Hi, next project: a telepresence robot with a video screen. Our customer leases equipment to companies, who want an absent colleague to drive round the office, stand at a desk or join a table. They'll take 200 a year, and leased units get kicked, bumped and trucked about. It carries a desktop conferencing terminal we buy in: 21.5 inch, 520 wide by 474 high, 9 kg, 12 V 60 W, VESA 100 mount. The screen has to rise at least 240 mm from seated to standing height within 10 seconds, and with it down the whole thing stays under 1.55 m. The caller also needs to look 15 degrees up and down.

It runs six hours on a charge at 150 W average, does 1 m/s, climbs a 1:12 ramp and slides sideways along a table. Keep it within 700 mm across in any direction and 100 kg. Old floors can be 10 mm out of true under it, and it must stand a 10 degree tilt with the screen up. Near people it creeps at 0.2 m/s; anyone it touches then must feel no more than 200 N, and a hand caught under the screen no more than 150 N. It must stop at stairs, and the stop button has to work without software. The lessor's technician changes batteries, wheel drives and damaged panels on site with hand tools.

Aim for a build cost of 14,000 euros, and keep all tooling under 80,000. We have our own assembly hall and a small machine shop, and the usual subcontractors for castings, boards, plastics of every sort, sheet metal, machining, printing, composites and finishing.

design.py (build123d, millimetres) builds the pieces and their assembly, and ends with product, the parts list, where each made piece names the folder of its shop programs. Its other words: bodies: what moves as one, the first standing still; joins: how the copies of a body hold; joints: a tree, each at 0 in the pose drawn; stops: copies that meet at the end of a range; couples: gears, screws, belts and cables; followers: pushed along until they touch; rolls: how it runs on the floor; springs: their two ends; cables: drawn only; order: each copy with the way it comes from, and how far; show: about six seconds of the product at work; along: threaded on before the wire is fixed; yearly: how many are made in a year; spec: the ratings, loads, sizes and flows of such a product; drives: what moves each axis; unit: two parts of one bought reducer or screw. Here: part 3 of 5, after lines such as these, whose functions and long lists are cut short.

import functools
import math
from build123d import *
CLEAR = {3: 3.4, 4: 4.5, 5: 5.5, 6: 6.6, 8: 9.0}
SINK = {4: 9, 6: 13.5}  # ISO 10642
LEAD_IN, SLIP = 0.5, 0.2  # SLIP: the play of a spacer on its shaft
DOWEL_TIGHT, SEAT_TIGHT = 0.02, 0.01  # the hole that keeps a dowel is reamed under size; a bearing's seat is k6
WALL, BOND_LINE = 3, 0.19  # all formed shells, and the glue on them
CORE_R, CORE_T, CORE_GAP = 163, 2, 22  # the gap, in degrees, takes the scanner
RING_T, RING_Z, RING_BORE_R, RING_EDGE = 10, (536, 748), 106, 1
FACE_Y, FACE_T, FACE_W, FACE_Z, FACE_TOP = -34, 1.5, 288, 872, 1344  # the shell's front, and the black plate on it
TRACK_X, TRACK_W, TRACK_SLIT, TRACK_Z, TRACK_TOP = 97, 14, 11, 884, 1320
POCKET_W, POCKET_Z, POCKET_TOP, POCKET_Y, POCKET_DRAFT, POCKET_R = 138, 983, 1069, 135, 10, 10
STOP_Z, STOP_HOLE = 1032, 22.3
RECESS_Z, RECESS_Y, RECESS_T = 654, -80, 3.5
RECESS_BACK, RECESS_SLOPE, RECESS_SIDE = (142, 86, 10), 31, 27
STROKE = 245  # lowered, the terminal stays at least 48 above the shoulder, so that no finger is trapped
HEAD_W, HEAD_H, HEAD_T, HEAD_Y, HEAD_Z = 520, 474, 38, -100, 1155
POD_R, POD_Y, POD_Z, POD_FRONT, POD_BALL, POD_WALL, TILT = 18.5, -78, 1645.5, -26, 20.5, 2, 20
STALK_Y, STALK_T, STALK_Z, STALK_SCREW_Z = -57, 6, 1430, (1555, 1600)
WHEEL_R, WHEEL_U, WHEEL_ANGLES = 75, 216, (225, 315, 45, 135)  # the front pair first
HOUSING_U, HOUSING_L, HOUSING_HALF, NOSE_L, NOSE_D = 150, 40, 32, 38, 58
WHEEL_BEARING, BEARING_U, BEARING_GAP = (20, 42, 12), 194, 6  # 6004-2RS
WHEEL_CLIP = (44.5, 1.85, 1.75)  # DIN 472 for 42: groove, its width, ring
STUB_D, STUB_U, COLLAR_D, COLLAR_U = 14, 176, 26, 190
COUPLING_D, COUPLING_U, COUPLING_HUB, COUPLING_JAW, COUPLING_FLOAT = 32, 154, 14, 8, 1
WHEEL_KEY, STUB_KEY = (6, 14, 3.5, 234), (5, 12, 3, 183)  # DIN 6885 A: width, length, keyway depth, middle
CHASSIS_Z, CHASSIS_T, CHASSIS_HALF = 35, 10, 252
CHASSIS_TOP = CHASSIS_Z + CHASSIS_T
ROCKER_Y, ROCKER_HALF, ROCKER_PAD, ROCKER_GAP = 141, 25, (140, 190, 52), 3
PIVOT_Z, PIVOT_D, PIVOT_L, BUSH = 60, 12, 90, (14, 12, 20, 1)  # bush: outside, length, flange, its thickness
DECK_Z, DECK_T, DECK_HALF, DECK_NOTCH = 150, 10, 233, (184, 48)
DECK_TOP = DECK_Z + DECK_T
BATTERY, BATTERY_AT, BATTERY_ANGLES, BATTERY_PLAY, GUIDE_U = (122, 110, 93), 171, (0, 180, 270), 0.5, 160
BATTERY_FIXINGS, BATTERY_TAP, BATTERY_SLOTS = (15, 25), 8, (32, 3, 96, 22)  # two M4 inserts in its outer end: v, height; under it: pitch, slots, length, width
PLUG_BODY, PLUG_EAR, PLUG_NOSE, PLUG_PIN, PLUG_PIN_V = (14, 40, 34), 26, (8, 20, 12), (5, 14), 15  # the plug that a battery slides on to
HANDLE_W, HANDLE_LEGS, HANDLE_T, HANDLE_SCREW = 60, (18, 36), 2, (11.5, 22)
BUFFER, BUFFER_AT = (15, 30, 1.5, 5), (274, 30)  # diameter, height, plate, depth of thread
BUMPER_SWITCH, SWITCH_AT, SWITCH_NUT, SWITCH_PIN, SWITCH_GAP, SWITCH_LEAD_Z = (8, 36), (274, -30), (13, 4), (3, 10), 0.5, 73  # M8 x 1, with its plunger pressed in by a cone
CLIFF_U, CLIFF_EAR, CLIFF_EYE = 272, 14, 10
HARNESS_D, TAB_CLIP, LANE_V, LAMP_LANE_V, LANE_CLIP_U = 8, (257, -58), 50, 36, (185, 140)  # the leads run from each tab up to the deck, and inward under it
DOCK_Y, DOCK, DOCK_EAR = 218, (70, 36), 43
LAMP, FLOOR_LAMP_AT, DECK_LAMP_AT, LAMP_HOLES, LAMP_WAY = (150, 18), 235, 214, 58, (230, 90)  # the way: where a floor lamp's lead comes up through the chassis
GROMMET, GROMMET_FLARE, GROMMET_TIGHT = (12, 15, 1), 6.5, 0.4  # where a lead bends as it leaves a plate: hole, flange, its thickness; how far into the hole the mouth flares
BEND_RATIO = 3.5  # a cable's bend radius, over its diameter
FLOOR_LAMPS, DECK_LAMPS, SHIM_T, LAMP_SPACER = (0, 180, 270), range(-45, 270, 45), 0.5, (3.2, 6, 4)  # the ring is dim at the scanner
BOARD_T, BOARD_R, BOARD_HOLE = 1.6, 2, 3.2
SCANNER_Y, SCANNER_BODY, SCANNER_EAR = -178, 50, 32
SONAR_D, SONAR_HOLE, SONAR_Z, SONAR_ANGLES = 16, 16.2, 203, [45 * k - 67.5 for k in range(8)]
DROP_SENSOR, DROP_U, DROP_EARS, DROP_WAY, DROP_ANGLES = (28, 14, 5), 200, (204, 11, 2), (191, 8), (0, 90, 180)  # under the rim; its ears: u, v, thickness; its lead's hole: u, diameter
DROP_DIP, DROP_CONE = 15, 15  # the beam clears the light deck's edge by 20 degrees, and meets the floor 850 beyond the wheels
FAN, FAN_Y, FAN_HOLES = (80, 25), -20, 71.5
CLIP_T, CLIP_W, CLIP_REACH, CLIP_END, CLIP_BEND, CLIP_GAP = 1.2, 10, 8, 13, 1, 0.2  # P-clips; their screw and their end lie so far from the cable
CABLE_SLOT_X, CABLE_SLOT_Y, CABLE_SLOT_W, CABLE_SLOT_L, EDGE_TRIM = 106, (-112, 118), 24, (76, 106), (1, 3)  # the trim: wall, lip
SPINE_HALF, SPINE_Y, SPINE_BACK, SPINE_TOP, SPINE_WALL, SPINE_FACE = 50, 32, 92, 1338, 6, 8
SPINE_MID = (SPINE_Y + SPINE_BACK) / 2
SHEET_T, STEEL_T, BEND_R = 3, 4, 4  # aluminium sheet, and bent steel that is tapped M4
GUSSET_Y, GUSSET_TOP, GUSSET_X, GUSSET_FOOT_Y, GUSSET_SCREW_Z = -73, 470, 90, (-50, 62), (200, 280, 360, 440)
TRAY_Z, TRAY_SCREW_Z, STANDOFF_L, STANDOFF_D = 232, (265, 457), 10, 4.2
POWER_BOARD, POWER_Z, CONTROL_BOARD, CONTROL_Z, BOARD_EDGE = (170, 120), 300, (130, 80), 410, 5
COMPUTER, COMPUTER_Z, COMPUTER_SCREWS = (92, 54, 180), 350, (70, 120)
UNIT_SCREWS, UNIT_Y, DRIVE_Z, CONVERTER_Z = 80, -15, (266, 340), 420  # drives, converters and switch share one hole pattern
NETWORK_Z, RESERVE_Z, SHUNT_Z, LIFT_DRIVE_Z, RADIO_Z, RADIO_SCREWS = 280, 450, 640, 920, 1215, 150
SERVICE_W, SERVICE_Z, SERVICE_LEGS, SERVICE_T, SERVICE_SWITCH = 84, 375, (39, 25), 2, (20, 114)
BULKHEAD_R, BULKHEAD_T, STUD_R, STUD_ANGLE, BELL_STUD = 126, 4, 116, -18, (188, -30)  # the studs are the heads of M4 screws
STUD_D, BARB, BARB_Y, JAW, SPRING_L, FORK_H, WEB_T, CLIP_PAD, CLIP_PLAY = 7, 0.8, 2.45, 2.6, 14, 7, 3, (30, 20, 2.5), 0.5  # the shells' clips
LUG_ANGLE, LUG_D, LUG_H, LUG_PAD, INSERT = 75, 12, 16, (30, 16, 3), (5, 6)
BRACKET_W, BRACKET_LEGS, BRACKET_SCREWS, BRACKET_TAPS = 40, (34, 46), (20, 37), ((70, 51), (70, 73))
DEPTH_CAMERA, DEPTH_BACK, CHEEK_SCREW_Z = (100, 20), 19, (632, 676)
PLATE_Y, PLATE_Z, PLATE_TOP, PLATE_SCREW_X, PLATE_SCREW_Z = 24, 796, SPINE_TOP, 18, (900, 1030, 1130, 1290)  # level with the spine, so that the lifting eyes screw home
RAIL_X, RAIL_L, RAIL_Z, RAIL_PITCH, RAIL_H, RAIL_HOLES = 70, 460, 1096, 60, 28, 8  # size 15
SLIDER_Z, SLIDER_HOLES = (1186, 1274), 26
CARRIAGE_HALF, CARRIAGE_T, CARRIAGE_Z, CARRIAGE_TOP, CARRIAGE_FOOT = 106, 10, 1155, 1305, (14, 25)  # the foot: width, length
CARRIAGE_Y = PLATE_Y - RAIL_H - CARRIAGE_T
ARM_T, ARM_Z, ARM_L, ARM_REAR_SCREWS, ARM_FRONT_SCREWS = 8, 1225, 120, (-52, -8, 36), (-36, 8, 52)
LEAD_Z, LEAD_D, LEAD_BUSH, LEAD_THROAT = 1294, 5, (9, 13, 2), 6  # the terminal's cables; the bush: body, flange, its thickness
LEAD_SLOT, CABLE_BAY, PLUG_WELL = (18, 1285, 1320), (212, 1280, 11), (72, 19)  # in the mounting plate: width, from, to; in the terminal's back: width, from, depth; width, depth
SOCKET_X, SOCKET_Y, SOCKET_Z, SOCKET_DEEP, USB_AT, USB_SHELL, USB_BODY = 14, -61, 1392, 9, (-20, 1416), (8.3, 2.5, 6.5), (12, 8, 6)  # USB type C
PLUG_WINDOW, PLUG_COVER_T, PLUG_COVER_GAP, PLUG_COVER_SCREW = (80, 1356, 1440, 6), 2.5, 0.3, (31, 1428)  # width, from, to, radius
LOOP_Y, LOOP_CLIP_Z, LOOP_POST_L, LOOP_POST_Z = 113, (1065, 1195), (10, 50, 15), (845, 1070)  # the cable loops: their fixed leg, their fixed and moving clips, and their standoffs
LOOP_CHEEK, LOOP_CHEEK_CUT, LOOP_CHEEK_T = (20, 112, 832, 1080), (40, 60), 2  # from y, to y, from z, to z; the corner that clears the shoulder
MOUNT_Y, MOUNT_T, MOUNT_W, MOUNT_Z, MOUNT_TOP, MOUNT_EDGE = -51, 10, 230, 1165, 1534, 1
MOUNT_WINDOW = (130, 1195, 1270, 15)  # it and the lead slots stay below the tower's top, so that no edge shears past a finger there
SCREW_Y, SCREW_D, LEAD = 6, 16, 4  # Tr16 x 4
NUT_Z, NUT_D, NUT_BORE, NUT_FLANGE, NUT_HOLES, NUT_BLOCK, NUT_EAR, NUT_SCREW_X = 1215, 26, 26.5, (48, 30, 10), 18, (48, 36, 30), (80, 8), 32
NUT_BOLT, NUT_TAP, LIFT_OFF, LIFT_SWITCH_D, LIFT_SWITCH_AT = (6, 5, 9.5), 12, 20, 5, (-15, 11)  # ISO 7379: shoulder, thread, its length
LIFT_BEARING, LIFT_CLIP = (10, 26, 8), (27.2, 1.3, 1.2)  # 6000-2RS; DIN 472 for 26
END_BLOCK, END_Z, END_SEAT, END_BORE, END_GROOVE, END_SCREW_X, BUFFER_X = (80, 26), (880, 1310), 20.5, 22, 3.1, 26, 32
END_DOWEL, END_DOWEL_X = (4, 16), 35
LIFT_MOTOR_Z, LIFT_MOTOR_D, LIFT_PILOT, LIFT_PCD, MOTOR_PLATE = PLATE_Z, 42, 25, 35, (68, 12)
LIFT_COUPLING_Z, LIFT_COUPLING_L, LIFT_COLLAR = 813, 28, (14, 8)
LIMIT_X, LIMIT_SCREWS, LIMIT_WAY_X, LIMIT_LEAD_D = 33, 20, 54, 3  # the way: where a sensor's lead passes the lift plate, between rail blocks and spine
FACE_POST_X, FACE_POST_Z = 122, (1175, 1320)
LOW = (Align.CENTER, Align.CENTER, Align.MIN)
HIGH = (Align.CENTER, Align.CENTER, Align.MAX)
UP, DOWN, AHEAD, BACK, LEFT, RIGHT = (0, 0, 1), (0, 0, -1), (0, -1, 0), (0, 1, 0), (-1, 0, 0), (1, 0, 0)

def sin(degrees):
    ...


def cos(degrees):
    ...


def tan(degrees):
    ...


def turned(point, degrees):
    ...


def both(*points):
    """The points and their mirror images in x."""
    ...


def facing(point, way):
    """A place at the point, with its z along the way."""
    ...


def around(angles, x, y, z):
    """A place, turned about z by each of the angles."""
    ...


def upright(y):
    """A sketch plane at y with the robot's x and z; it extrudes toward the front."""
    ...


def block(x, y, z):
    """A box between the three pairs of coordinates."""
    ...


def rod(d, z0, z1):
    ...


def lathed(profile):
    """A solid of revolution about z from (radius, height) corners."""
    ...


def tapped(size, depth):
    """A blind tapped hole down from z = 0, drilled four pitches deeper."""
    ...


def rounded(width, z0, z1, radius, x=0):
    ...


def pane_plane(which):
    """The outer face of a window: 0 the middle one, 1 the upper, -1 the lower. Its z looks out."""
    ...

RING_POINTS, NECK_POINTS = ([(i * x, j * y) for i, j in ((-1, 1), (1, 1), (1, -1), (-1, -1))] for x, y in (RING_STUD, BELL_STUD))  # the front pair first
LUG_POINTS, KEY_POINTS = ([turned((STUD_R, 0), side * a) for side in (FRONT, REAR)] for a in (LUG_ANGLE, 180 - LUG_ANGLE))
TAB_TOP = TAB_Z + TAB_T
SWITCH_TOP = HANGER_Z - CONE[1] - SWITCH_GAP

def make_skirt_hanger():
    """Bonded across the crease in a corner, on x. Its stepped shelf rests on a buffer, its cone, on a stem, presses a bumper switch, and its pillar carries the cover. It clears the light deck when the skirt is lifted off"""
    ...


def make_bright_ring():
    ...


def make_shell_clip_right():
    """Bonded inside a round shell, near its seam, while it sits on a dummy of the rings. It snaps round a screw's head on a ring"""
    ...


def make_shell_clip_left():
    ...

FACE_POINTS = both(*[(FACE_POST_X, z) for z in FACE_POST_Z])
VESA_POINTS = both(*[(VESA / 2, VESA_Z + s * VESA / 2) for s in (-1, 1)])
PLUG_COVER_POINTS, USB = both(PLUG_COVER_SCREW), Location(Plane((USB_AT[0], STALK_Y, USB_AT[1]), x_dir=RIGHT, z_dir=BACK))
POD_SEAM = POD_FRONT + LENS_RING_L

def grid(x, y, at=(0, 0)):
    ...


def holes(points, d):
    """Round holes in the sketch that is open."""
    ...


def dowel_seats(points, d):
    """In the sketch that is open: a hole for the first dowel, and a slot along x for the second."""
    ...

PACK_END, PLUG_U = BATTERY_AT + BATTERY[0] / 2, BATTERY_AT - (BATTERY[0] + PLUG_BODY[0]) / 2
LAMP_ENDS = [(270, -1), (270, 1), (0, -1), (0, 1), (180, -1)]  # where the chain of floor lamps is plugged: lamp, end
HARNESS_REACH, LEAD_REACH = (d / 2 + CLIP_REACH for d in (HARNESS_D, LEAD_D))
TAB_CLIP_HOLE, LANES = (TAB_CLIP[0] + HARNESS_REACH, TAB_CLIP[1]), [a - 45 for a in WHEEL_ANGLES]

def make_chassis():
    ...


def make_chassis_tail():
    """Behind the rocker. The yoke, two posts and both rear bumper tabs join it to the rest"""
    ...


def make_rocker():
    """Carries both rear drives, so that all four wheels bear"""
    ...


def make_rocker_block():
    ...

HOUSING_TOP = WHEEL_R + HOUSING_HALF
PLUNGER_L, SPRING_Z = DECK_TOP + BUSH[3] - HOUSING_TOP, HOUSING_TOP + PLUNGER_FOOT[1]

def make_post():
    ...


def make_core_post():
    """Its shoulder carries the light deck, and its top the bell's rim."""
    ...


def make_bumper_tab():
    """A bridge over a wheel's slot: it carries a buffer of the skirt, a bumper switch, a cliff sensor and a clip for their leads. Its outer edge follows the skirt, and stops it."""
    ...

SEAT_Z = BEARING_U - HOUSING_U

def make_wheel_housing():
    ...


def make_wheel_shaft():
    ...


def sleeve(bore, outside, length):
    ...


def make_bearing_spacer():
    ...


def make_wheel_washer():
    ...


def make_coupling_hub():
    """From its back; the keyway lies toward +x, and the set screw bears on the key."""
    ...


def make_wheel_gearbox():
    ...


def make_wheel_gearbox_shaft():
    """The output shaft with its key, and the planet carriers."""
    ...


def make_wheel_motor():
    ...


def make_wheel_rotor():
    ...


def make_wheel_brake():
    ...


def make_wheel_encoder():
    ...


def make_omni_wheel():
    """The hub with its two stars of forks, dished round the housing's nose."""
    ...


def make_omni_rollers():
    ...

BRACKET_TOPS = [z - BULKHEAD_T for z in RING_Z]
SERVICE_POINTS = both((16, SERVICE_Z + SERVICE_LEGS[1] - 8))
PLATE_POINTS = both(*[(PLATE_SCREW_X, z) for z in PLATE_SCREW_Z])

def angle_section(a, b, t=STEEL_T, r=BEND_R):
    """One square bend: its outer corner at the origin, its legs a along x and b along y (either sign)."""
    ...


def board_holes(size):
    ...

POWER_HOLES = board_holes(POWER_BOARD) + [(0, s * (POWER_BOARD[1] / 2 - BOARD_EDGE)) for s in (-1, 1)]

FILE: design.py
def make_ring_bracket():
    """About the top of its outer corner, with the spine toward -x."""
    with BuildPart() as bracket:
        extrude(Plane.XZ * angle_section(BRACKET_LEGS[0], -BRACKET_LEGS[1]), amount=BRACKET_W / 2, both=True)
        with Locations(*[facing((0, 0, -z), RIGHT) for z in BRACKET_SCREWS]):
            Cylinder(CLEAR[5] / 2, STEEL_T, align=LOW, mode=Mode.SUBTRACT)
        with Locations(*[(x - SPINE_HALF, y - SPINE_MID, 0) for x, y in BRACKET_TAPS]):
            Cylinder(2, STEEL_T, align=HIGH, mode=Mode.SUBTRACT)
    return bracket.part


def make_bulkhead():
    """A black disc on each side of a bright ring."""
    with BuildSketch() as window:
        with Locations((0, (SPINE_BACK + 2 - 76) / 2)):
            Rectangle(2 * SPINE_HALF + 12, SPINE_BACK + 2 + 76)
        with Locations((0, -8)):
            Rectangle(192, 76)
        fillet(window.vertices(), 5)
    with BuildPart() as bulkhead:
        with BuildSketch():
            Circle(BULKHEAD_R)
            add(window.sketch, mode=Mode.SUBTRACT)
            holes(RING_POINTS + LUG_POINTS + KEY_POINTS + both(*BRACKET_TAPS), CLEAR[4])
        extrude(amount=BULKHEAD_T)
    return bulkhead.part


MAIN_SWITCH = (22.2, 30.2)  # cut-out of a 32 x 25 rocker switch


def make_service_bracket():
    """A shelf behind the hatch, for the main switch and the brake release. Their tabs and plugs hang free under it."""
    t = SERVICE_T
    with BuildPart() as bracket:
        extrude(Plane.YZ * Pos(SPINE_BACK, SERVICE_Z) * angle_section(*SERVICE_LEGS, t, t), amount=SERVICE_W / 2, both=True)
        with Locations(*[facing((x, SPINE_BACK, z), BACK) for x, z in SERVICE_POINTS]):
            Cylinder(CLEAR[4] / 2, t, align=LOW, mode=Mode.SUBTRACT)
        with Locations(*both((*SERVICE_SWITCH, SERVICE_Z))):
            Box(*reversed(MAIN_SWITCH), t, align=LOW, mode=Mode.SUBTRACT)
    return bracket.part


def make_battery_handle():
    """Screwed to a battery's outer end: it holds the battery on its plug by two screws in the chassis, and is its grip. About its outer corner"""
    t = HANDLE_T
    with BuildPart() as handle:
        extrude(Plane.XZ * angle_section(*HANDLE_LEGS, t, t), amount=HANDLE_W / 2, both=True)
        for s in (-1, 1):
            with Locations((HANDLE_SCREW[0], s * HANDLE_SCREW[1], 0), facing((0, s * BATTERY_FIXINGS[0], BATTERY_FIXINGS[1]), RIGHT)):
                Cylinder(CLEAR[4] / 2, t, align=LOW, mode=Mode.SUBTRACT)
    return handle.part


def depth_camera_plane(which):
    return pane_plane(which).offset(-DEPTH_BACK)


def depth_camera_point(which, across, out):
    """(y, z) of a point on a depth camera's end."""
    p = depth_camera_plane(which).from_local_coords((0, across, out))
    return p.Y, p.Z


DEPTH_POINTS = [depth_camera_point(which, across, 0) for which in (-1, 0, 1) for across in (-5, 5)]


def make_camera_cheek():
    """One of two plates that reach from the spine round the recess, and hold the depth cameras between them."""
    half = DEPTH_CAMERA[1] / 2
    tip, heel = depth_camera_point(1, half + 1, half), depth_camera_point(1, half + 1, -half)
    throat_y = RECESS_Y + DEPTH_BACK - half
    upper = [(throat_y, tip[1] - (throat_y - tip[0]) * tan(RECESS_SLOPE)), tip, heel, (-20, 690), (SPINE_BACK - 14, 690)]
    with BuildPart() as cheek:
        with BuildSketch() as outline:
            Polygon(*upper, *[(y, 2 * RECESS_Z - z) for y, z in reversed(upper)], align=None)
            fillet(outline.vertices(), 3)
            with Locations((-3, RECESS_Z)):
                RectangleRounded(76, 44, 10, mode=Mode.SUBTRACT)
            holes(DEPTH_POINTS, CLEAR[3])
            holes([(SPINE_MID, z) for z in CHEEK_SCREW_Z], CLEAR[5])
        extrude(amount=SHEET_T, dir=UP)
    return cheek.part


# ---------------------------------------------------------------- Lift. Plates are drawn flat, with the robot's x and z

PLATE_T = SPINE_Y - PLATE_Y
RAIL_POINTS = both(*[(RAIL_X, RAIL_Z + (k - (RAIL_HOLES - 1) / 2) * RAIL_PITCH) for k in range(RAIL_HOLES)])
SLIDER_CENTRES = both(*[(RAIL_X, z) for z in SLIDER_Z])
SLIDER_POINTS = [p for centre in SLIDER_CENTRES for p in grid(SLIDER_HOLES, SLIDER_HOLES, centre)]
END_MIDDLES = (END_Z[0] - END_BLOCK[1] / 2, END_Z[1] + END_BLOCK[1] / 2)
END_POINTS = both(*[(END_SCREW_X, z) for z in (*END_MIDDLES, LIFT_MOTOR_Z + MOTOR_PLATE[1] / 2)])
END_DOWEL_POINTS, END_DOWEL_DEPTH = both(*[(END_DOWEL_X, z) for z in END_MIDDLES]), END_DOWEL[1] - PLATE_T + 1
NUT_MIDDLE = NUT_Z + NUT_BLOCK[2] / 2
NUT_POINTS = both((NUT_SCREW_X, NUT_MIDDLE))
LIMIT_Z = (NUT_Z - STROKE, NUT_Z + NUT_BLOCK[2])  # each sensor sees the nut block's edge 2 before the buffers do
LIMIT_POINTS = [(LIMIT_X, z + s * LIMIT_SCREWS / 2) for z in LIMIT_Z for s in (-1, 1)]

LIMIT_WAYS = [(LIMIT_WAY_X, z) for z in LIMIT_Z]
ARM_REAR_POINTS, ARM_FRONT_POINTS = (both(*[(TRACK_X, ARM_Z + z) for z in rows]) for rows in (ARM_REAR_SCREWS, ARM_FRONT_SCREWS))
LEAD_POINTS, LOOP_POINTS = both((TRACK_X, LEAD_Z)), both((TRACK_X, LOOP_CLIP_Z[1]))
LOOP_SCREW = (LOOP_Y - HARNESS_REACH, LOOP_CLIP_Z[0])
PLATE_TAPS = {5: END_POINTS, 4: RAIL_POINTS + FACE_POINTS, 3: LIMIT_POINTS}
LIFT_MOTOR_POINTS = [turned((LIFT_PCD / 2, 0), a) for a in (45, 135, 225, 315)]


def make_lift_plate():
    right = [(45, PLATE_Z), (45, END_Z[0] - 40), (RAIL_X + 16, END_Z[0] - 20), (RAIL_X + 16, FACE_POST_Z[0] - 40), (FACE_POST_X + 8, FACE_POST_Z[0] - 12), (FACE_POST_X + 8, PLATE_TOP)]
    with BuildPart() as plate:
        with BuildSketch() as outline:
            Polygon(*right, *[(-x, z) for x, z in reversed(right)], align=None)
            fillet(outline.vertices(), 5)
            holes(LIMIT_WAYS, GROMMET[0])
            holes(END_DOWEL_POINTS, END_DOWEL[0] - DOWEL_TIGHT)
            for size, points in PLATE_TAPS.items():
                holes(points, size)
        extrude(amount=PLATE_T, dir=UP)
        with Locations(*[(x, z, PLATE_T) for x, z in PLATE_POINTS]):
            CounterSinkHole(CLEAR[6] / 2, SINK[6] / 2, counter_sink_angle=90)
    return plate.part


def make_carriage():
    """Its notch passes over the nut block with play. The two feet beside the notch meet the lower buffers"""
    foot_w, foot_l = CARRIAGE_FOOT
    with BuildPart() as carriage:
        with BuildSketch():
            add([rounded(2 * CARRIAGE_HALF, CARRIAGE_Z, CARRIAGE_TOP, 4), rounded(2 * BUFFER_X + foot_w, CARRIAGE_Z - foot_l, NUT_Z, 4)])
            add(rounded(NUT_BLOCK[0] + 2, CARRIAGE_Z - foot_l - 20, NUT_Z + NUT_BLOCK[2] + 3, 3), mode=Mode.SUBTRACT)
            holes(SLIDER_POINTS + ARM_REAR_POINTS, CLEAR[4])
            holes(NUT_POINTS, 5)
            holes(LOOP_POINTS, 4)
            holes(both((PLATE_SCREW_X, PLATE_SCREW_Z[-1])), 14)  # for the driver
            holes(LEAD_POINTS, LEAD_BUSH[0])
            with Locations(*LEAD_POINTS):  # a cable with its plugs is laid in from above
                Rectangle(LEAD_THROAT, CARRIAGE_TOP - LEAD_Z, align=(Align.CENTER, Align.MIN), mode=Mode.SUBTRACT)
        extrude(amount=CARRIAGE_T)
    return carriage.part


ARM_REACH = CARRIAGE_Y - MOUNT_Y - MOUNT_T


def make_lift_arm():
    """Reaches through a track from the carriage to the mounting plate. About the middle of its rear edge."""
    with BuildPart() as arm:
        Box(ARM_T, ARM_REACH, ARM_L, align=(Align.CENTER, Align.MAX, Align.CENTER))
        with Locations(*[facing((0, 0, z), BACK) for z in ARM_REAR_SCREWS], *[facing((0, -ARM_REACH, z), AHEAD) for z in ARM_FRONT_SCREWS]):
            add(tapped(4, 11), mode=Mode.SUBTRACT)
    return arm.part


def plug_window(grow=0):
    width, z0, z1, radius = PLUG_WINDOW
    return rounded(width + 2 * grow, z0 - grow, z1 + grow, radius + grow)


def make_mounting_plate():
    """What rises above the tower is flush behind: its screws are countersunk, its edge is broken, and its plug window has a cover."""
    with BuildPart() as plate:
        with BuildSketch():
            add(rounded(MOUNT_W, MOUNT_Z, MOUNT_TOP, 12))
            add([rounded(*MOUNT_WINDOW), plug_window(), *[rounded(*LEAD_SLOT, 8, x) for x, _ in LEAD_POINTS]], mode=Mode.SUBTRACT)
        extrude(amount=MOUNT_T)
        chamfer(plate.faces().sort_by(Axis.Z)[0].outer_wire().edges(), MOUNT_EDGE)
        with Locations(*[(x, z, MOUNT_T) for x, z in ARM_FRONT_POINTS], *[facing((x, z, 0), DOWN) for x, z in VESA_POINTS]):
            CounterSinkHole(CLEAR[4] / 2, SINK[4] / 2, counter_sink_angle=90)
    return plate.part


def make_plug_cover():
    """Flush in the mounting plate. With the head raised, all four of its plugs are reached behind it; a pad keeps the camera's plug in"""
    reach = MOUNT_Y + MOUNT_T - STALK_Y
    with BuildPart() as cover:
        extrude(plug_window(-PLUG_COVER_GAP), amount=MOUNT_T, dir=UP)
        extrude(Pos(0, 0, PLUG_COVER_T) * plug_window(-PLUG_COVER_GAP - 2), amount=MOUNT_T, dir=UP, mode=Mode.SUBTRACT)
        with Locations(*PLUG_COVER_POINTS):
            Cylinder(5.5, reach, align=LOW)
        with Locations(USB_AT):
            Cylinder(3, reach - USB_BODY[2] - PLUG_COVER_GAP, align=LOW)
        with Locations(*[facing((x, z, 0), DOWN) for x, z in PLUG_COVER_POINTS]):
            CounterSinkHole(CLEAR[4] / 2, SINK[4] / 2, counter_sink_angle=90)
    return cover.part


def make_loop_cheek():
    """A cable loop hangs between two of these, and rolls there on a radius of 51 as the head goes up and down. Drawn with the robot's y and z"""
    y0, y1, z0, z1 = LOOP_CHEEK
    with BuildPart() as cheek:
        with BuildSketch() as outline:
            Polygon((y0, z0), (y1 - LOOP_CHEEK_CUT[0], z0), (y1, z0 + LOOP_CHEEK_CUT[1]), (y1, z1), (y0, z1), align=None)
            fillet(outline.vertices(), 8)
            holes([LOOP_SCREW, *[(SPINE_MID, z) for z in LOOP_POST_Z]], CLEAR[4])
        extrude(amount=LOOP_CHEEK_T)
    return cheek.part


BLOCK_Y = (CARRIAGE_Y - SCREW_Y, PLATE_Y - SCREW_Y)  # the front and back of what holds the screw, from its axis


def make_bearing_block():
    """At each end of the screw. About the screw's axis, down from its open face."""
    (width, height), (_, bore, _), (groove, groove_w, _) = END_BLOCK, LIFT_BEARING, LIFT_CLIP
    with BuildPart() as piece:
        add(block((-width / 2, width / 2), BLOCK_Y, (-height, 0)))
        add(lathed([(0, 0), (bore / 2 + LEAD_IN, 0), (bore / 2, -LEAD_IN), (bore / 2, -END_GROOVE), (groove / 2, -END_GROOVE), (groove / 2, -END_GROOVE - groove_w), (bore / 2, -END_GROOVE - groove_w),
                    (bore / 2, -END_SEAT), (END_BORE / 2, -END_SEAT), (END_BORE / 2, -height), (0, -height)]), mode=Mode.SUBTRACT)
        with Locations(*[facing((x, 0, z), BACK) for x, z in both((END_SCREW_X, -height / 2))]):
            Cylinder(CLEAR[5] / 2, 60, mode=Mode.SUBTRACT)
        with BuildSketch(upright(BLOCK_Y[1])):
            dowel_seats(both((END_DOWEL_X, -height / 2)), END_DOWEL[0])
        extrude(amount=END_DOWEL_DEPTH, mode=Mode.SUBTRACT)
    return piece.part


def make_motor_plate():
    width, thick = MOTOR_PLATE
    with BuildPart() as plate:
        add(block((-width / 2, width / 2), BLOCK_Y, (0, thick)))
        with BuildSketch():
            Circle(LIFT_PILOT / 2)
            with Locations(*LIFT_MOTOR_POINTS):
                Circle(CLEAR[4] / 2)
        extrude(amount=thick, mode=Mode.SUBTRACT)
        with Locations(*[facing((x, 0, z), BACK) for x, z in both((END_SCREW_X, thick / 2))]):
            Cylinder(CLEAR[5] / 2, 60, mode=Mode.SUBTRACT)
    return plate.part


def nut_block_outline():
    (width, depth, _), (ears, thick), front = NUT_BLOCK, NUT_EAR, BLOCK_Y[0]
    right = [(ears / 2, front - thick), (ears / 2, front), (width / 2, front), (width / 2, front + depth)]
    with BuildSketch() as outline:
        Polygon(*right, *[(-x, y) for x, y in reversed(right)], align=None)
    return outline.sketch


def make_nut_block():
    """It rests on the nut's flange: what is caught under the head bears its 125 N, and about 140 for an instant at first contact, but not the screw's force, and the switch opens. Two shoulder screws keep the nut from turning, and the head from rising more than 20 off it."""
    height = NUT_BLOCK[2]
    with BuildPart() as piece:
        extrude(nut_block_outline(), amount=height, dir=UP)
        Cylinder(NUT_BORE / 2, height, align=LOW, mode=Mode.SUBTRACT)
        with Locations(*[facing((x, y, 0), DOWN) for x, y in both((NUT_HOLES, 0))]):
            add(tapped(NUT_BOLT[1], NUT_TAP), mode=Mode.SUBTRACT)
        with Locations(LIFT_SWITCH_AT):
            Cylinder(LIFT_SWITCH_D / 2 + 0.05, height, align=LOW, mode=Mode.SUBTRACT)
        with Locations(*[facing((x, BLOCK_Y[0], z), BACK) for x, z in both((NUT_SCREW_X, height / 2))]):
            Cylinder(CLEAR[5] / 2, NUT_EAR[1], align=HIGH, mode=Mode.SUBTRACT)
    return piece.part


def make_screw_collar():
    return sleeve(LIFT_BEARING[0] + SLIP, *LIFT_COLLAR)


SEAT_LOW = END_Z[0] - END_SEAT
COLLAR_Z = SEAT_LOW - LIFT_COLLAR[1]
JOURNAL_TOP = END_Z[1] + END_GROOVE + LIFT_CLIP[1] + 0.2  # the upper bearing floats over its circlip
COUPLING_MID = LIFT_COUPLING_Z + LIFT_COUPLING_L / 2
SET_SCREW_Z = (LIFT_COUPLING_Z + 5, LIFT_COUPLING_Z + LIFT_COUPLING_L - 5)


def make_lead_screw():
    """At the robot's heights: a drive end with a flat, an M10 x 1 thread, and a journal at each end."""
    r, fixed = SCREW_D / 2, SEAT_LOW + 2 * LIFT_BEARING[2]
    with BuildPart() as screw:
        add(lathed([(0, COUPLING_MID + 1), (4, COUPLING_MID + 1), (4, COLLAR_Z - 8), (5, COLLAR_Z - 8), (5, fixed), (7, fixed), (7, END_Z[0] + 2), (r, END_Z[0] + 3), (r, END_Z[1] - 3),
                    (7, END_Z[1] - 2), (7, JOURNAL_TOP), (5, JOURNAL_TOP), (5, JOURNAL_TOP + 9.5), (4.5, JOURNAL_TOP + 10), (0, JOURNAL_TOP + 10)]))
        add(block((3, 6), (-5, 5), (COUPLING_MID, COUPLING_MID + 13)), mode=Mode.SUBTRACT)
    return screw.part


def make_lead_nut():
    across, flats, thick = NUT_FLANGE
    with BuildPart() as nut:
        with BuildSketch():
            Circle(across / 2)
            Rectangle(across, flats, mode=Mode.INTERSECT)
            holes(both((NUT_HOLES, 0)), CLEAR[NUT_BOLT[0]])
        extrude(amount=-thick)
        Cylinder(NUT_D / 2, 26, align=LOW)
        Cylinder(SCREW_D / 2, 60, mode=Mode.SUBTRACT)
    return nut.part


def make_lift_coupling():
    """A helical beam coupling, with a set screw for each shaft."""
    with BuildPart() as coupling:
        add(sleeve(8, 25, LIFT_COUPLING_L))
        add([sleeve(18, 26, 0.8).moved(Pos(0, 0, LIFT_COUPLING_L / 2 + z)) for z in (-4, -1.6, 0.8, 3.2)], mode=Mode.SUBTRACT)
        with Locations(*[facing((0, 0, z - LIFT_COUPLING_Z), RIGHT) for z in SET_SCREW_Z]):
            Cylinder(2, 15, align=LOW, mode=Mode.SUBTRACT)
    return coupling.part


def make_lift_motor():
    """Gearbox, motor and encoder, down from the face."""
    r = LIFT_MOTOR_D / 2
    with BuildPart() as motor:
        add(lathed([(4.05, 2), (LIFT_PILOT / 2 - 0.03, 2), (LIFT_PILOT / 2 - 0.03, 0), (r, 0), (r, -34), (r - 1, -35), (r, -36), (r, -104), (17, -105), (17, -120), (0, -120), (0, -12), (4.05, -12)]))
        with Locations(*LIFT_MOTOR_POINTS):
            Cylinder(2, 10, align=HIGH, mode=Mode.SUBTRACT)
    return motor.part


def make_lift_motor_shaft():
    end = COUPLING_MID - 1 - LIFT_MOTOR_Z
    with BuildPart() as shaft:
        add(rod(8, -12, end))
        add(block((3, 6), (-5, 5), (end - 14, end)), mode=Mode.SUBTRACT)
    return shaft.part


def rail_bar(length, play=0):
    """A size 15 profile rail along y, standing on z = 0."""
    w, n = 7.5 + play, 5.5 + play
    right = [(w, -play), (w, 6.8), (n, 8.7), (n, 10.2), (w, 12), (w, 14.2 + play), (w - 0.8, 15 + play)]
    with BuildPart() as bar:
        with BuildSketch(Plane.XZ):
            Polygon(*right, *[(-x, z) for x, z in reversed(right)], align=None)
        extrude(amount=length / 2, both=True)
    return bar.part


RAIL_WEB = 9.7  # under the heads of its screws


def make_rail():
    with BuildPart() as rail:
        add(rail_bar(RAIL_L))
        with Locations((0, 0, 15)):
            with GridLocations(0, RAIL_PITCH, 1, RAIL_HOLES):
                CounterBoreHole(CLEAR[4] / 2, 3.75, 15 - RAIL_WEB)
    return rail.part


def make_rail_block():
    with BuildPart() as slider:
        add([block((-17, 17), (-19.7, 19.7), (4.3, RAIL_H)), block((-16.5, 16.5), (-30.7, 30.7), (4.3, RAIL_H - 1.2))])
        add(rail_bar(70, 0.05), mode=Mode.SUBTRACT)
        with Locations(*[(x, y, RAIL_H) for x, y in grid(SLIDER_HOLES, SLIDER_HOLES)]):
            Cylinder(2, 5, align=HIGH, mode=Mode.SUBTRACT)
    return slider.part


# ---------------------------------------------------------------- Boards, bare

POWER_PLUGS = {"left battery": (-58, -51), "front battery": (-22, -51), "dock": (22, -51), "right battery": (58, -51), "right drives": (74, 8), "left drives": (74, 29), "lift drive": (66, 47),
               "computer converter": (-72, 6), "terminal converter": (-62, 6), "main switch": (-46, 13), "reserve": (-76, 36), "release switch": (-62, 52), "stop button": (-43.5, 51),
               "bumpers": (-24, 52), "link": (26, 52)}
CONTROL_PLUGS = {"supply": (-42, 32), "computer": (0, 32), "keypad": (30, 32), "camera tilt": (46, 32),
                 "floor lamps": (-44, -32), "deck lamps": (-30, -32), "fan": (-16, -32), "link": (3, -32), "cliff sensors": (25, -32), "sonars": (44, -32)}


def bare_board(size, points):
    with BuildPart() as board:
        with BuildSketch():
            RectangleRounded(*size, BOARD_R)
            holes(points, BOARD_HOLE)
        extrude(amount=BOARD_T)
    return board.part


def make_power_board():
    return bare_board(POWER_BOARD, POWER_HOLES)


def make_control_board():
    return bare_board(CONTROL_BOARD, board_holes(CONTROL_BOARD))


def make_lamp_board():
    return bare_board(LAMP, both((LAMP_HOLES, 0)))


# ---------------------------------------------------------------- Bought units, standing on z = 0

EAR_T, SENSOR_H, SOCKETS, SOCKET_H = 3, 10, (-24, -8, 8, 24), 4


def cased(size, pitch, ear_w, hole, radius=3):
    """A unit in a case, with an ear at each end along x."""
    with BuildPart() as unit:
        with BuildSketch():
            RectangleRounded(size[0], size[1], radius)
        extrude(amount=size[2])
        with BuildSketch():
            RectangleRounded(pitch + 2 * hole + 1, ear_w, 2)
            holes(both((pitch / 2, 0)), hole)
        extrude(amount=EAR_T)
    return unit.part


def cooled(size, ear_w):
    """A finned case with a row of four keyed sockets."""
    length, width, height = size
    with BuildPart() as unit:
        add(cased(size, UNIT_SCREWS, ear_w, CLEAR[4]))
        with Locations(*[(0, s * (width / 2 + 9) / 2, height) for s in (-1, 1)]):
            with GridLocations(8, 0, 8, 1):
                Box(4, width / 2 - 9, 5, align=HIGH, mode=Mode.SUBTRACT)
        with Locations(*[(x, 0, height) for x in SOCKETS]):
            Box(14, 12, SOCKET_H, align=LOW)
    return unit.part


DRIVE_CASE, CONVERTER_CASE, NETWORK_CASE, RADIO_CASE, RESERVE_CASE, SHUNT_CASE = (70, 50, 22), (70, 62, 30), (70, 84, 24), (136, 130, 30), (70, 94, 24), (70, 62, 28)


def make_servo_drive():
    return cooled(DRIVE_CASE, 40)


def make_converter():
    return cooled(CONVERTER_CASE, 50)


def make_network_switch():
    with BuildPart() as switch:
        add(cased(NETWORK_CASE, UNIT_SCREWS, 30, CLEAR[4]))
        with Locations(*[(x, s * NETWORK_CASE[1] / 2, 12) for x in (-18, 0, 18) for s in (-1, 1)]):
            Box(12, 8, 10, mode=Mode.SUBTRACT)
    return switch.part


def make_access_point():
    return cased(RADIO_CASE, RADIO_SCREWS, 30, CLEAR[4], 18)


def make_reserve_battery():
    return cased(RESERVE_CASE, UNIT_SCREWS, 30, CLEAR[4])


def make_shunt_regulator():
    """Finned, with its keyed socket in one side."""
    length, width, height = SHUNT_CASE
    with BuildPart() as shunt:
        add(cased(SHUNT_CASE, UNIT_SCREWS, 50, CLEAR[4]))
        with Locations((0, 0, height)):
            with GridLocations(0, 8, 1, 7):
                Box(length, 4, 8, align=HIGH, mode=Mode.SUBTRACT)
        with Locations((0, width / 2, 10)):
            Box(14, 2 * SOCKET_H, 12)
    return shunt.part


def make_computer():
    """On the tray's back, with its fins upright in the fan's draught."""
    width, depth, height = COMPUTER
    with BuildPart() as computer:
        Box(width, height, depth, align=LOW)
        with Locations((0, 0, depth)):
            with GridLocations(9, 0, 9, 1):
                Box(5, height, 12, align=HIGH, mode=Mode.SUBTRACT)
        with Locations(*grid(*COMPUTER_SCREWS)):
            Cylinder(2, 7, align=LOW, mode=Mode.SUBTRACT)
    return computer.part


def plug_nose(play=0):
    """Along x from the plug's face: the shroud of its poles and its enable pin, between two pointed guide pins."""
    (reach, width, height), (d, length), z = PLUG_NOSE, PLUG_PIN, PLUG_BODY[2] / 2
    r, tip = d / 2 + play, length + 3 * play
    pins = [lathed([(0, 0), (r, 0), (r, tip - 4), (r if play else 1, tip), (0, tip)]).moved(facing((0, s * PLUG_PIN_V, z), RIGHT)) for s in (-1, 1)]
    return [block((0, reach + play), (-width / 2 - play, width / 2 + play), (z - height / 2 - play, z + height / 2 + play)), *pins]


def make_battery():
    length, width, height = BATTERY
    with BuildPart() as battery:
        with BuildSketch():
            RectangleRounded(length, width, 6)
        extrude(amount=height)
        chamfer(battery.edges().group_by(Axis.Z)[-1], 3)
        with Locations((-length / 2, 0)):
            add(plug_nose(0.3), mode=Mode.SUBTRACT)
        with Locations(*[facing((length / 2, s * BATTERY_FIXINGS[0], BATTERY_FIXINGS[1]), RIGHT) for s in (-1, 1)]):
            Cylinder(2, BATTERY_TAP, align=HIGH, mode=Mode.SUBTRACT)
    return battery.part


def make_battery_plug():
    """Its nose floats, and its guide pins find the socket as the battery slides in."""
    with BuildPart() as plug:
        Box(*PLUG_BODY, align=LOW)
        with BuildSketch():
            RectangleRounded(PLUG_BODY[0], 2 * PLUG_EAR + 10, 2)
            holes([(0, -PLUG_EAR), (0, PLUG_EAR)], CLEAR[4])
        extrude(amount=EAR_T)
        with Locations((PLUG_BODY[0] / 2, 0)):
            add(plug_nose())
    return plug.part


def edge_trim(length):
    """Lines a cable slot in the deck."""
    wall, lip = EDGE_TRIM
    with BuildPart() as lining:
        for z, high, grow in ((-wall, wall, lip), (0, DECK_T, 0), (DECK_T, wall, lip)):
            with BuildSketch(Plane.XY.offset(z)):
                SlotOverall(length + 2 * grow, CABLE_SLOT_W + 2 * grow)
                SlotOverall(length - 2 * wall, CABLE_SLOT_W - 2 * wall, mode=Mode.SUBTRACT)
            extrude(amount=high)
    return lining.part


def make_scanner():
    r = SCANNER_BODY / 2
    with BuildPart() as scanner:
        add(cased((SCANNER_BODY, SCANNER_BODY, 29), 2 * SCANNER_EAR, 20, CLEAR[4]))
        add(lathed([(0, 29), (r - 3, 29), (r - 3, 33), (r - 5.5, 34), (r - 4, 54), (r - 3, 54), (r - 3, 66), (r - 6, 69), (0, 69)]))
    return scanner.part


def make_depth_camera():
    """About its middle, looking along z: projector, colour camera and infrared imager."""
    length, side = DEPTH_CAMERA
    with BuildPart() as camera:
        Box(length, side, side)
        with Locations(*[(x, 0, side / 2) for x in (-38, 12, 38)]):
            Cylinder(6, 1.5, align=HIGH, mode=Mode.SUBTRACT)
        with Locations(*[facing((s * length / 2, y, 0), (s, 0, 0)) for s in (-1, 1) for y in (-5, 5)]):
            Cylinder(1.5, 7, align=HIGH, mode=Mode.SUBTRACT)
    return camera.part


def make_sonar():
    with BuildPart() as sonar:
        add(lathed([(0, 0), (SONAR_D / 2, 0), (SONAR_D / 2, -CORE_T - 0.4), (10, -CORE_T - 0.4), (10, -5), (7, -5), (7, -16), (0, -16)]))
    return sonar.part


def make_drop_sensor():
    """It hangs from z = 0, and looks along x and down."""
    (length, width, height), (u, v, thick) = DROP_SENSOR, DROP_EARS
    with BuildPart() as sensor:
        with BuildSketch():
            RectangleRounded(length, width, 2)
        extrude(amount=-height)
        with BuildSketch(Pos(u - DROP_U, 0)):
            RectangleRounded(8, 2 * v + 8, 3)
            holes([(0, -v), (0, v)], CLEAR[3])
        extrude(amount=-thick)
        with Locations(*[facing((length / 2, y, -height / 2), (cos(DROP_DIP), 0, -sin(DROP_DIP))) for y in (-2.5, 2.5)]):
            Cylinder(1.5, 2, mode=Mode.SUBTRACT)  # emitter and receiver
    return sensor.part


def make_cliff_sensor():
    with BuildPart() as sensor:
        add(cased((20, 12, 11), 2 * CLIFF_EAR, 10, CLEAR[3], 1.5))
        Cylinder(4, 1, align=LOW, mode=Mode.SUBTRACT)
    return sensor.part


def make_bumper_switch():
    """A threaded barrel, down from the plunger's mouth, with a gland in its side. Its mouth is the stop for a shell that is pressed down."""
    d, length = BUMPER_SWITCH
    with BuildPart() as switch:
        Cylinder(d / 2, length, align=HIGH)
        chamfer(switch.edges().filter_by(GeomType.CIRCLE), LEAD_IN)
        with Locations(facing((0, 0, SWITCH_LEAD_Z - SWITCH_TOP), LEFT)):
            Cylinder(3.4, d / 2 + 1, align=LOW)
        Cylinder(SWITCH_PIN[0] / 2 + 0.05, SWITCH_PIN[1] - SWITCH_GAP, align=HIGH, mode=Mode.SUBTRACT)
    return switch.part


def make_bumper_switch_plunger():
    """Down from its round tip. A cone holds it in; 3 to any side, it has risen 1.4 and the contact is open."""
    d, length = SWITCH_PIN
    with BuildPart() as plunger:
        Cylinder(d / 2, length, align=HIGH)
        fillet(plunger.edges().group_by(Axis.Z)[-1], 0.48 * d)
    return plunger.part


def make_lift_switch():
    """A barrel, as long as the nut block is high."""
    with BuildPart() as switch:
        add(rod(LIFT_SWITCH_D, 0.5, NUT_BLOCK[2]))
        add(rod(2.1, 0, 8), mode=Mode.SUBTRACT)
    return switch.part


def make_lift_switch_plunger():
    """Pressed in by the nut's flange."""
    with BuildPart() as plunger:
        add(rod(2, 0, 7))
        chamfer(plunger.edges().sort_by(Axis.Z)[0], 0.4)
    return plunger.part


def make_buffer_plate():
    """At each end of a buffer, with its tapped bush."""
    d, _, plate, depth = BUFFER
    with BuildPart() as end:
        add(lathed([(2, 0), (d / 2 - 0.3, 0), (d / 2 - 0.3, plate), (3.1, plate), (3.1, depth + 1), (0, depth + 1), (0, depth), (2, depth)]))
    return end.part


def make_buffer_rubber():
    d, height, plate, depth = BUFFER
    lower = [(0, depth + 1), (3.1, depth + 1), (3.1, plate), (d / 2, plate)]
    with BuildPart() as rubber:
        add(lathed([*lower, *[(r, height - z) for r, z in reversed(lower)]]))
    return rubber.part


DOCK_DROP, DOCK_CONTACT_X = CHASSIS_T + 4, 18


def make_dock_block():
    """Hangs through the chassis by its flange."""
    with BuildPart() as dock:
        with BuildSketch():
            RectangleRounded(*DOCK, 3)
        extrude(amount=-DOCK_DROP)
        add(cased((*DOCK, 10), 2 * DOCK_EAR, 30, CLEAR[4]))
        with Locations(*both((DOCK_CONTACT_X, 0))):
            Cylinder(3, DOCK_DROP, align=HIGH, mode=Mode.SUBTRACT)
            Cylinder(5, 3, align=HIGH, mode=Mode.SUBTRACT)
    return dock.part


def make_dock_contact():
    """Its stem and head are moulded into the block."""
    with BuildPart() as contact:
        with BuildSketch(Plane.XY.offset(-DOCK_DROP)):
            RectangleRounded(24, 30, 3)
        extrude(amount=-2)
        add(rod(6, -DOCK_DROP, 0))
        add(rod(10, -3, 0))
    return contact.part


def make_fan():
    side, thick = FAN
    with BuildPart() as fan:
        with BuildSketch():
            RectangleRounded(side, side, 4)
            holes([(0, 0)], side - 4)
            holes(grid(FAN_HOLES, FAN_HOLES), CLEAR[4])
        extrude(amount=thick)
        Cylinder(16, thick - 2, align=LOW)
        with PolarLocations(side / 4 + 6, 4, 45):
            Box(side / 2 - 14, 3, 2, align=LOW)
        with Locations(*[Rot(0, 0, k * 360 / 7) * Pos(25, 0, 13) * Rot(55, 0, 0) for k in range(7)]):
            Box(22, 1, 22)
    return fan.part


ROCKER_BODY, ROCKER_TAB, ROCKER_TAB_X = 20, (6.3, 0.8, 10), 5


def rocker_switch(rows):
    """Two poles, with a pair of tabs in each row."""
    width, height = MAIN_SWITCH
    with BuildPart() as switch:
        Box(25, 32, 2, align=LOW)
        Box(width - 0.2, height - 0.2, ROCKER_BODY, align=HIGH)
        with BuildSketch(Plane.YZ):
            Polygon((-12, 2), (12, 2), (12, 7), (0, 3.5), (-12, 3), align=None)
        extrude(amount=9, both=True)
        with BuildSketch(Plane.XZ):  # barbs
            for s in (-1, 1):
                Polygon((s * 10, -SERVICE_T), (s * (width / 2 + 0.5), -SERVICE_T), (s * 10, -10), align=None)
        extrude(amount=3, both=True)
        with Locations(*both(*[(ROCKER_TAB_X, y, -ROCKER_BODY) for y in rows])):
            Box(*ROCKER_TAB, align=HIGH)
    return switch.part


def make_main_switch():
    return rocker_switch((0, 10))


def make_release_switch():
    return rocker_switch((-10, 0, 10))


def make_stop_button():
    """The mushroom head, on the panel's face."""
    with BuildPart() as button:
        add(lathed([(0, 28), (12, 27), (18.5, 23), (18.5, 17), (10, 14), (10, 7), (14.5, 6), (14.5, 0), (11, 0), (11, -14), (0, -14)]))
    return button.part


def make_stop_nut():
    with BuildPart() as nut:
        add(sleeve(22, 29, 6).moved(Pos(0, 0, -WALL - 6)))
        with PolarLocations(14.5, 12):
            Cylinder(1.4, 30, mode=Mode.SUBTRACT)
    return nut.part


def make_stop_contacts():
    with BuildPart() as contacts:
        add(block((-15, 15), (-15, 15), (-36, -14)))
    return contacts.part


def make_limit_sensor():
    with BuildPart() as sensor:
        with BuildSketch():
            RectangleRounded(14, 30, 1.5)
            holes([(0, s * LIMIT_SCREWS / 2) for s in (-1, 1)], CLEAR[3])
        extrude(amount=SENSOR_H)
    return sensor.part


@functools.cache
def cable_clip(d):
    """A P-clip: the cable runs along y, and the screw is toward +x."""
    loop, bend, end = d / 2 + CLIP_T / 2, CLIP_BEND + CLIP_T / 2, d / 2 + CLIP_END  # loop and bend: to the middle of the band
    axis_z, leg_z = loop + CLIP_T / 2, 1.5 * CLIP_T + CLIP_GAP
    fall = math.degrees(math.asin((axis_z - leg_z - bend) / (loop + bend)))
    bend_x = (loop + bend) * cos(fall)
    with BuildPart() as clip:
        with BuildLine(Plane.XZ) as path:
            Line((end, CLIP_T / 2), (0, CLIP_T / 2))
            CenterArc((0, axis_z), loop, -90, -270 - fall)
            CenterArc((bend_x, leg_z + bend), bend, 180 - fall, 90 + fall)
            Line((bend_x, leg_z), (end, leg_z))
        with BuildSketch(Plane(origin=(end, 0, CLIP_T / 2), x_dir=BACK, z_dir=LEFT)):
            Rectangle(CLIP_W, CLIP_T)
        sweep(path=path.line)
        with Locations((d / 2 + CLIP_REACH, 0)):
            Cylinder(2.2, 10, mode=Mode.SUBTRACT)
        fillet(clip.edges().filter_by(Axis.Z).group_by(Axis.X)[-1], 0.4 * CLIP_W)
    return clip.part


def lead_bush(d, depth):
    """Split, and pushed in round the cable, which it grips. From under its flange."""
    body, flange, thick = LEAD_BUSH
    bore = d / 2 + 0.05
    with BuildPart() as bush:
        add(lathed([(bore, thick), (flange / 2, thick), (flange / 2, 0), (body / 2 + 0.2, 0), (body / 2 + 0.2, -depth), (bore, -depth)]))
    return bush.part


def flared_grommet(d, depth):
    """Split, and pushed in round the lead. It lines the whole hole and grips at its tip; the lead bends on its flared mouth, and its flange covers the cut edge. From under its flange."""
    hole, flange, thick = GROMMET
    bore, body, radius = d / 2 + 0.05, (hole + GROMMET_TIGHT) / 2, BEND_RATIO * d - d / 2
    mouth = bore + radius - math.sqrt(radius ** 2 - (GROMMET_FLARE + thick) ** 2)
    with BuildPart() as grommet:
        with BuildSketch(Plane.XZ):
            with BuildLine():
                Polyline((mouth, thick), (flange / 2, thick), (flange / 2, 0), (body, 0), (body, -depth), (bore, -depth), (bore, -GROMMET_FLARE))
                TangentArc((bore, -GROMMET_FLARE), (mouth, thick), tangent=(0, 1))
            make_face()
        revolve(axis=Axis.Z)
    return grommet.part


# ---------------------------------------------------------------- Standard parts

KEY = {3: 2.5, 4: 3, 5: 4, 6: 5, 8: 6}


def socket_screw(size, length, head, key, depth):
    """head: its profile from the shank to the axis."""
    tip = min(0.12 * size, 0.6)
    with BuildPart() as screw:
        add(lathed([(0, -length), (size / 2 - tip, -length), (size / 2, tip - length), *head]))
        with BuildSketch(Plane.XY.offset(head[-1][1])):
            RegularPolygon(key / 2, 6, major_radius=False)
        extrude(amount=-depth, mode=Mode.SUBTRACT)
    return screw.part


@functools.cache
def cap_screw(size, length):
    r = {3: 5.5, 4: 7, 5: 8.5, 6: 10, 8: 13}[size] / 2
    return socket_screw(size, length, [(size / 2, 0), (r, 0), (r, 0.9 * size), (r - 0.09 * size, size), (0, size)], KEY[size], 0.55 * size)


@functools.cache
def button_screw(size, length):
    r, high = {3: 5.7, 4: 7.6, 5: 9.5, 6: 10.5}[size] / 2, 0.55 * size
    return socket_screw(size, length, [(size / 2, 0), (r, 0), (r, 0.15 * high), (0.9 * r, 0.4 * high), (0.45 * r, high), (0, high)], 0.63 * size, 0.6 * high)


@functools.cache
def countersunk_screw(size, length):
    return socket_screw(size, length, [(size / 2, -0.62 * size), (1.12 * size, 0), (0, 0)], 0.63 * size, 0.44 * size)


@functools.cache
def set_screw(size, length):
    return socket_screw(size, length, [(size / 2, 0), (0, 0)], size / 2, 2)


NUT_SHOULDER = NUT_FLANGE[2] + LIFT_OFF


def make_nut_bolt():
    """A shoulder screw, with z = 0 at the end of its shoulder."""
    d, size, length = NUT_BOLT
    neck, top = size / 2 - 0.57, NUT_SHOULDER + 4.5
    return socket_screw(size, length, [(size / 2, -2.4), (neck, -2), (neck, 0), (d / 2, 0), (d / 2, NUT_SHOULDER), (5, NUT_SHOULDER), (5, top - 0.5), (4.5, top), (0, top)], 3, 2.5)


@functools.cache
def dowel(d, length):
    return lathed([(0, 0), (0.4 * d, 0), (d / 2, 0.1 * d), (d / 2, length - 0.1 * d), (0.4 * d, length), (0, length)])


def bearing_ring(size, outer):
    bore, outside, width = size
    race = bore + 0.32 * (outside - bore)
    return sleeve(race + 0.6, outside, width) if outer else sleeve(bore, race, width)


def circlip(groove, thick, lug, back, hole, gap):
    """A DIN 472 ring, sprung into its groove."""
    outer = groove / 2
    reach, beside = outer - lug + hole, gap / 2 + hole
    turn = math.asin(beside / reach)
    with BuildPart() as ring:
        with BuildSketch() as flat:
            Circle(outer + back)
            with Locations((0, -0.2 * back)):
                Circle(outer - 0.8 * back, mode=Mode.SUBTRACT)
            with Locations(Rot(0, 0, math.degrees(turn)) * Pos(-gap / 4, -outer)):
                Rectangle(2 * hole + gap / 2, 2 * lug)
            mirror(about=Plane.YZ)
            Circle(outer, mode=Mode.INTERSECT)
            Rectangle(gap, 2 * outer, align=(Align.CENTER, Align.MAX), mode=Mode.SUBTRACT)
            fillet(flat.vertices(), 0.2 * back)
            with Locations(*both((beside, -reach * math.cos(turn)))):
                Circle(hole / 2, mode=Mode.SUBTRACT)
        extrude(amount=thick)
    return ring.part


def make_wheel_circlip():
    return circlip(WHEEL_CLIP[0], WHEEL_CLIP[2], 5.9, 4.1, 2.5, 7.1)


def make_lift_circlip():
    return circlip(LIFT_CLIP[0], LIFT_CLIP[2], 4.7, 2.8, 2, 5.3)


def parallel_key(width, length):
    """DIN 6885 A."""
    with BuildPart() as key:
        with BuildSketch():
            SlotOverall(length, width)
        extrude(amount=width)
        chamfer(key.edges().group_by(Axis.Z)[0] + key.edges().group_by(Axis.Z)[-1], 0.3)
    return key.part


def hexagon(across, length, bore=0):
    with BuildPart() as piece:
        with BuildSketch():
            RegularPolygon(across / 2, 6, major_radius=False)
            if bore:
                Circle(bore / 2, mode=Mode.SUBTRACT)
        extrude(amount=length)
    return piece.part


STUD_L, STANDOFF_TAP = 6, 9


def standoff(length):
    """M4, male below and female above."""
    with BuildPart() as piece:
        add(hexagon(7, length))
        Cylinder(2, STUD_L, align=HIGH)
        with Locations((0, 0, length)):
            Cylinder(2, STANDOFF_TAP, align=HIGH, mode=Mode.SUBTRACT)
    return piece.part

def threaded_insert():
    """M4, down from its face."""
    with BuildPart() as insert:
        Cylinder(INSERT[0] / 2, INSERT[1], align=HIGH)
        Cylinder(2, INSERT[1], align=HIGH, mode=Mode.SUBTRACT)
    return insert.part


def disc_magnet(d, thick):
    with BuildPart() as magnet:
        Cylinder(d / 2, thick, align=LOW)
        chamfer(magnet.edges().filter_by(GeomType.CIRCLE), 0.15)
    return magnet.part


def make_rocker_bush():
    """From the underside of its flange."""
    outside, length, flange, thick = BUSH
    with BuildPart() as bush:
        add(lathed([(PIVOT_D / 2 + 0.03, thick), (flange / 2, thick), (flange / 2, 0), (outside / 2, 0), (outside / 2, thick - length), (PIVOT_D / 2 + 0.03, thick - length)]))
    return bush.part


# ---------------------------------------------------------------- Places

def standing(points, z, way=UP):
    """Places at (x, y) points on one height."""
    return [facing((x, y, z), way) for x, y in points]


def across(points, y, way=AHEAD):
    """Places at (x, z) points on one upright plane."""
    return [facing((x, y, z), way) for x, z in points]


def flanks(points, x):
    """Places at (y, z) points on the right and on the left, looking outward."""
    return [Location(Plane((s * x, y, z), x_dir=BACK, z_dir=(s, 0, 0))) for s in (1, -1) for y, z in points]


def on_spine_back(z):
    return Location(Plane((0, SPINE_BACK, z), x_dir=UP, z_dir=BACK))


def keyway(key, d):
    return Location(Plane((d / 2 - key[2], 0, key[3] - HOUSING_U), x_dir=UP, z_dir=RIGHT))


def on_axle(*offsets):
    """For each drive, places at distances from the gearbox's face."""
    return [axle * Pos(0, 0, z) for axle in AXLES for z in offsets]


def clip_places(hand, stud, levels):
    """At each level, one clip in the front shell and one in the rear; hand is +1 for a right clip."""
    return [p * Rot(0, 90 - 90 * way, 0) for z, way in levels for p in around((0, 180), hand * way * stud[0], stud[1], z)]


HERE, OVER = Location(), Rot(180, 0, 0)
AXLES = [Rot(0, 0, a) * Location(Plane((HOUSING_U, 0, WHEEL_R), x_dir=UP, z_dir=RIGHT)) for a in WHEEL_ANGLES]
BEARING_Z = (SEAT_Z, SEAT_Z + WHEEL_BEARING[2] + BEARING_GAP)
HUB_Z = (COUPLING_U - HOUSING_U, COUPLING_U - HOUSING_U + 2 * COUPLING_HUB + COUPLING_JAW)
HUB_SCREW_X = STUB_D / 2 - STUB_KEY[2] + STUB_KEY[0] + 6
FLOOR_LAMP_Z, DECK_LAMP_Z = CHASSIS_Z - SHIM_T, DECK_TOP + LAMP_SPACER[2]
TRAY_Y, BOARD_Y = GUSSET_Y - SHEET_T, GUSSET_Y - STANDOFF_L
FLANK_X, CHEEK_X = SPINE_HALF + STEEL_T, SPINE_HALF + SHEET_T
RING_TOPS = [z + RING_T + BULKHEAD_T for z in RING_Z]
CLIP_LEVELS = [level for under, over in zip(BRACKET_TOPS, RING_TOPS) for level in ((under - CLIP_PLAY, -1), (over, 1))]  # height, and which way up
PLUNGER_TOP, CLIP_TOP = HOUSING_TOP + PLUNGER_L, 2 * CLIP_T + CLIP_GAP
PACK_ENDS, BUMPER_SWITCHES = around(BATTERY_ANGLES, PACK_END, 0, CHASSIS_TOP), around(WHEEL_ANGLES, *SWITCH_AT, SWITCH_TOP)
INNER_CHEEK_X, LOOP_BASE_Y = SPINE_HALF + LOOP_POST_L[1] + LOOP_CHEEK_T, CARRIAGE_Y + CARRIAGE_T + LOOP_POST_L[0]  # the faces that the loops' clips lie on
OUTER_CHEEK_X, LOOP_POSTS = INNER_CHEEK_X + LOOP_POST_L[2] + LOOP_CHEEK_T, [(SPINE_MID, z) for z in LOOP_POST_Z]
HARNESS_CLIPS = around(WHEEL_ANGLES, *TAB_CLIP, TAB_TOP) + [Rot(0, 0, a) * Location(Plane((u, LANE_V, DECK_Z), x_dir=BACK, z_dir=DOWN)) for a in LANES for u in LANE_CLIP_U]
LAMP_CLIPS = [Rot(0, 0, a) * Location(Plane((LANE_CLIP_U[0], end * LAMP_LANE_V, DECK_Z), x_dir=(0, -end, 0), z_dir=DOWN)) for a, end in LAMP_ENDS]
FIXED_CLIPS = [Location(Plane((s * INNER_CHEEK_X, LOOP_Y, LOOP_CLIP_Z[0]), x_dir=AHEAD, z_dir=(s, 0, 0))) for s in (1, -1)]
MOVING_CLIPS = [Location(Plane((s * (TRACK_X + HARNESS_REACH), LOOP_BASE_Y, LOOP_CLIP_Z[1]), x_dir=(-s, 0, 0), z_dir=BACK)) for s in (1, -1)]
LUGS, SHELF = around((-LUG_ANGLE, LUG_ANGLE), 0, 0, BRACKET_TOPS[0]), [Pos(p) * Rot(0, 0, 90) for p in both((*SERVICE_SWITCH, SERVICE_Z + SERVICE_T))]
LIFT_SWITCH = Pos(0, SCREW_Y, NUT_Z) * Pos(LIFT_SWITCH_AT)
ON_PLATE = upright(PLATE_Y).location
STOP = upright(POCKET_Y).location * Pos(0, STOP_Z) * OVER
HEAD, POD = Pos(0, HEAD_Y, HEAD_Z), Pos(0, POD_Y, POD_Z)
LENS = POD * facing((0, POD_SEAM, 0), AHEAD)
FACE_POST_L, REAR_POST_L = PLATE_Y - FACE_Y - WALL, POCKET_Y - WALL - SPINE_BACK
SCREW_ENDS = [Pos(0, SCREW_Y, z) * Rot(0, turn, 0) for z, turn in zip(END_Z, (0, 180))]
LIFT_BEARING_Z = (SEAT_LOW, SEAT_LOW + LIFT_BEARING[2], JOURNAL_TOP)
BUFFER_Y = CARRIAGE_Y + CARRIAGE_T / 2

if __name__ == "__main__":
    right_clip, left_clip, bulkhead, hub = make_shell_clip_right(), make_shell_clip_left(), make_bulkhead(), make_coupling_hub()
    housing, shaft, spacer, washer = make_wheel_housing(), make_wheel_shaft(), make_bearing_spacer(), make_wheel_washer()
    wheel, rollers, gearbox, gear_shaft = make_omni_wheel(), make_omni_rollers(), make_wheel_gearbox(), make_wheel_gearbox_shaft()
    motor, rotor, brake, encoder = make_wheel_motor(), make_wheel_rotor(), make_wheel_brake(), make_wheel_encoder()
    post, core_post, tab, bracket, lamp = make_post(), make_core_post(), make_bumper_tab(), make_ring_bracket(), make_lamp_board()
    battery, drive, ring, cheek, end_block = make_battery(), make_servo_drive(), make_bright_ring(), make_camera_cheek(), make_bearing_block()
    hanger, shim, rubber_foot = make_skirt_hanger(), sleeve(3.2, 7, SHIM_T), lathed([(0, 0), (5, 0), (4.2, -5), (0, -5)])
    assembly = Compound(children=[
        Pos(0, 0, CHASSIS_Z) * make_chassis(),  # Chassis-1
        Pos(0, 0, CHASSIS_Z) * make_chassis_tail(),  # Chassis tail-1
        Pos(0, 0, CHASSIS_Z) * make_rocker(),  # Rocker-1
        Pos(0, ROCKER_Y, CHASSIS_TOP) * make_rocker_block(),  # Rocker block-1
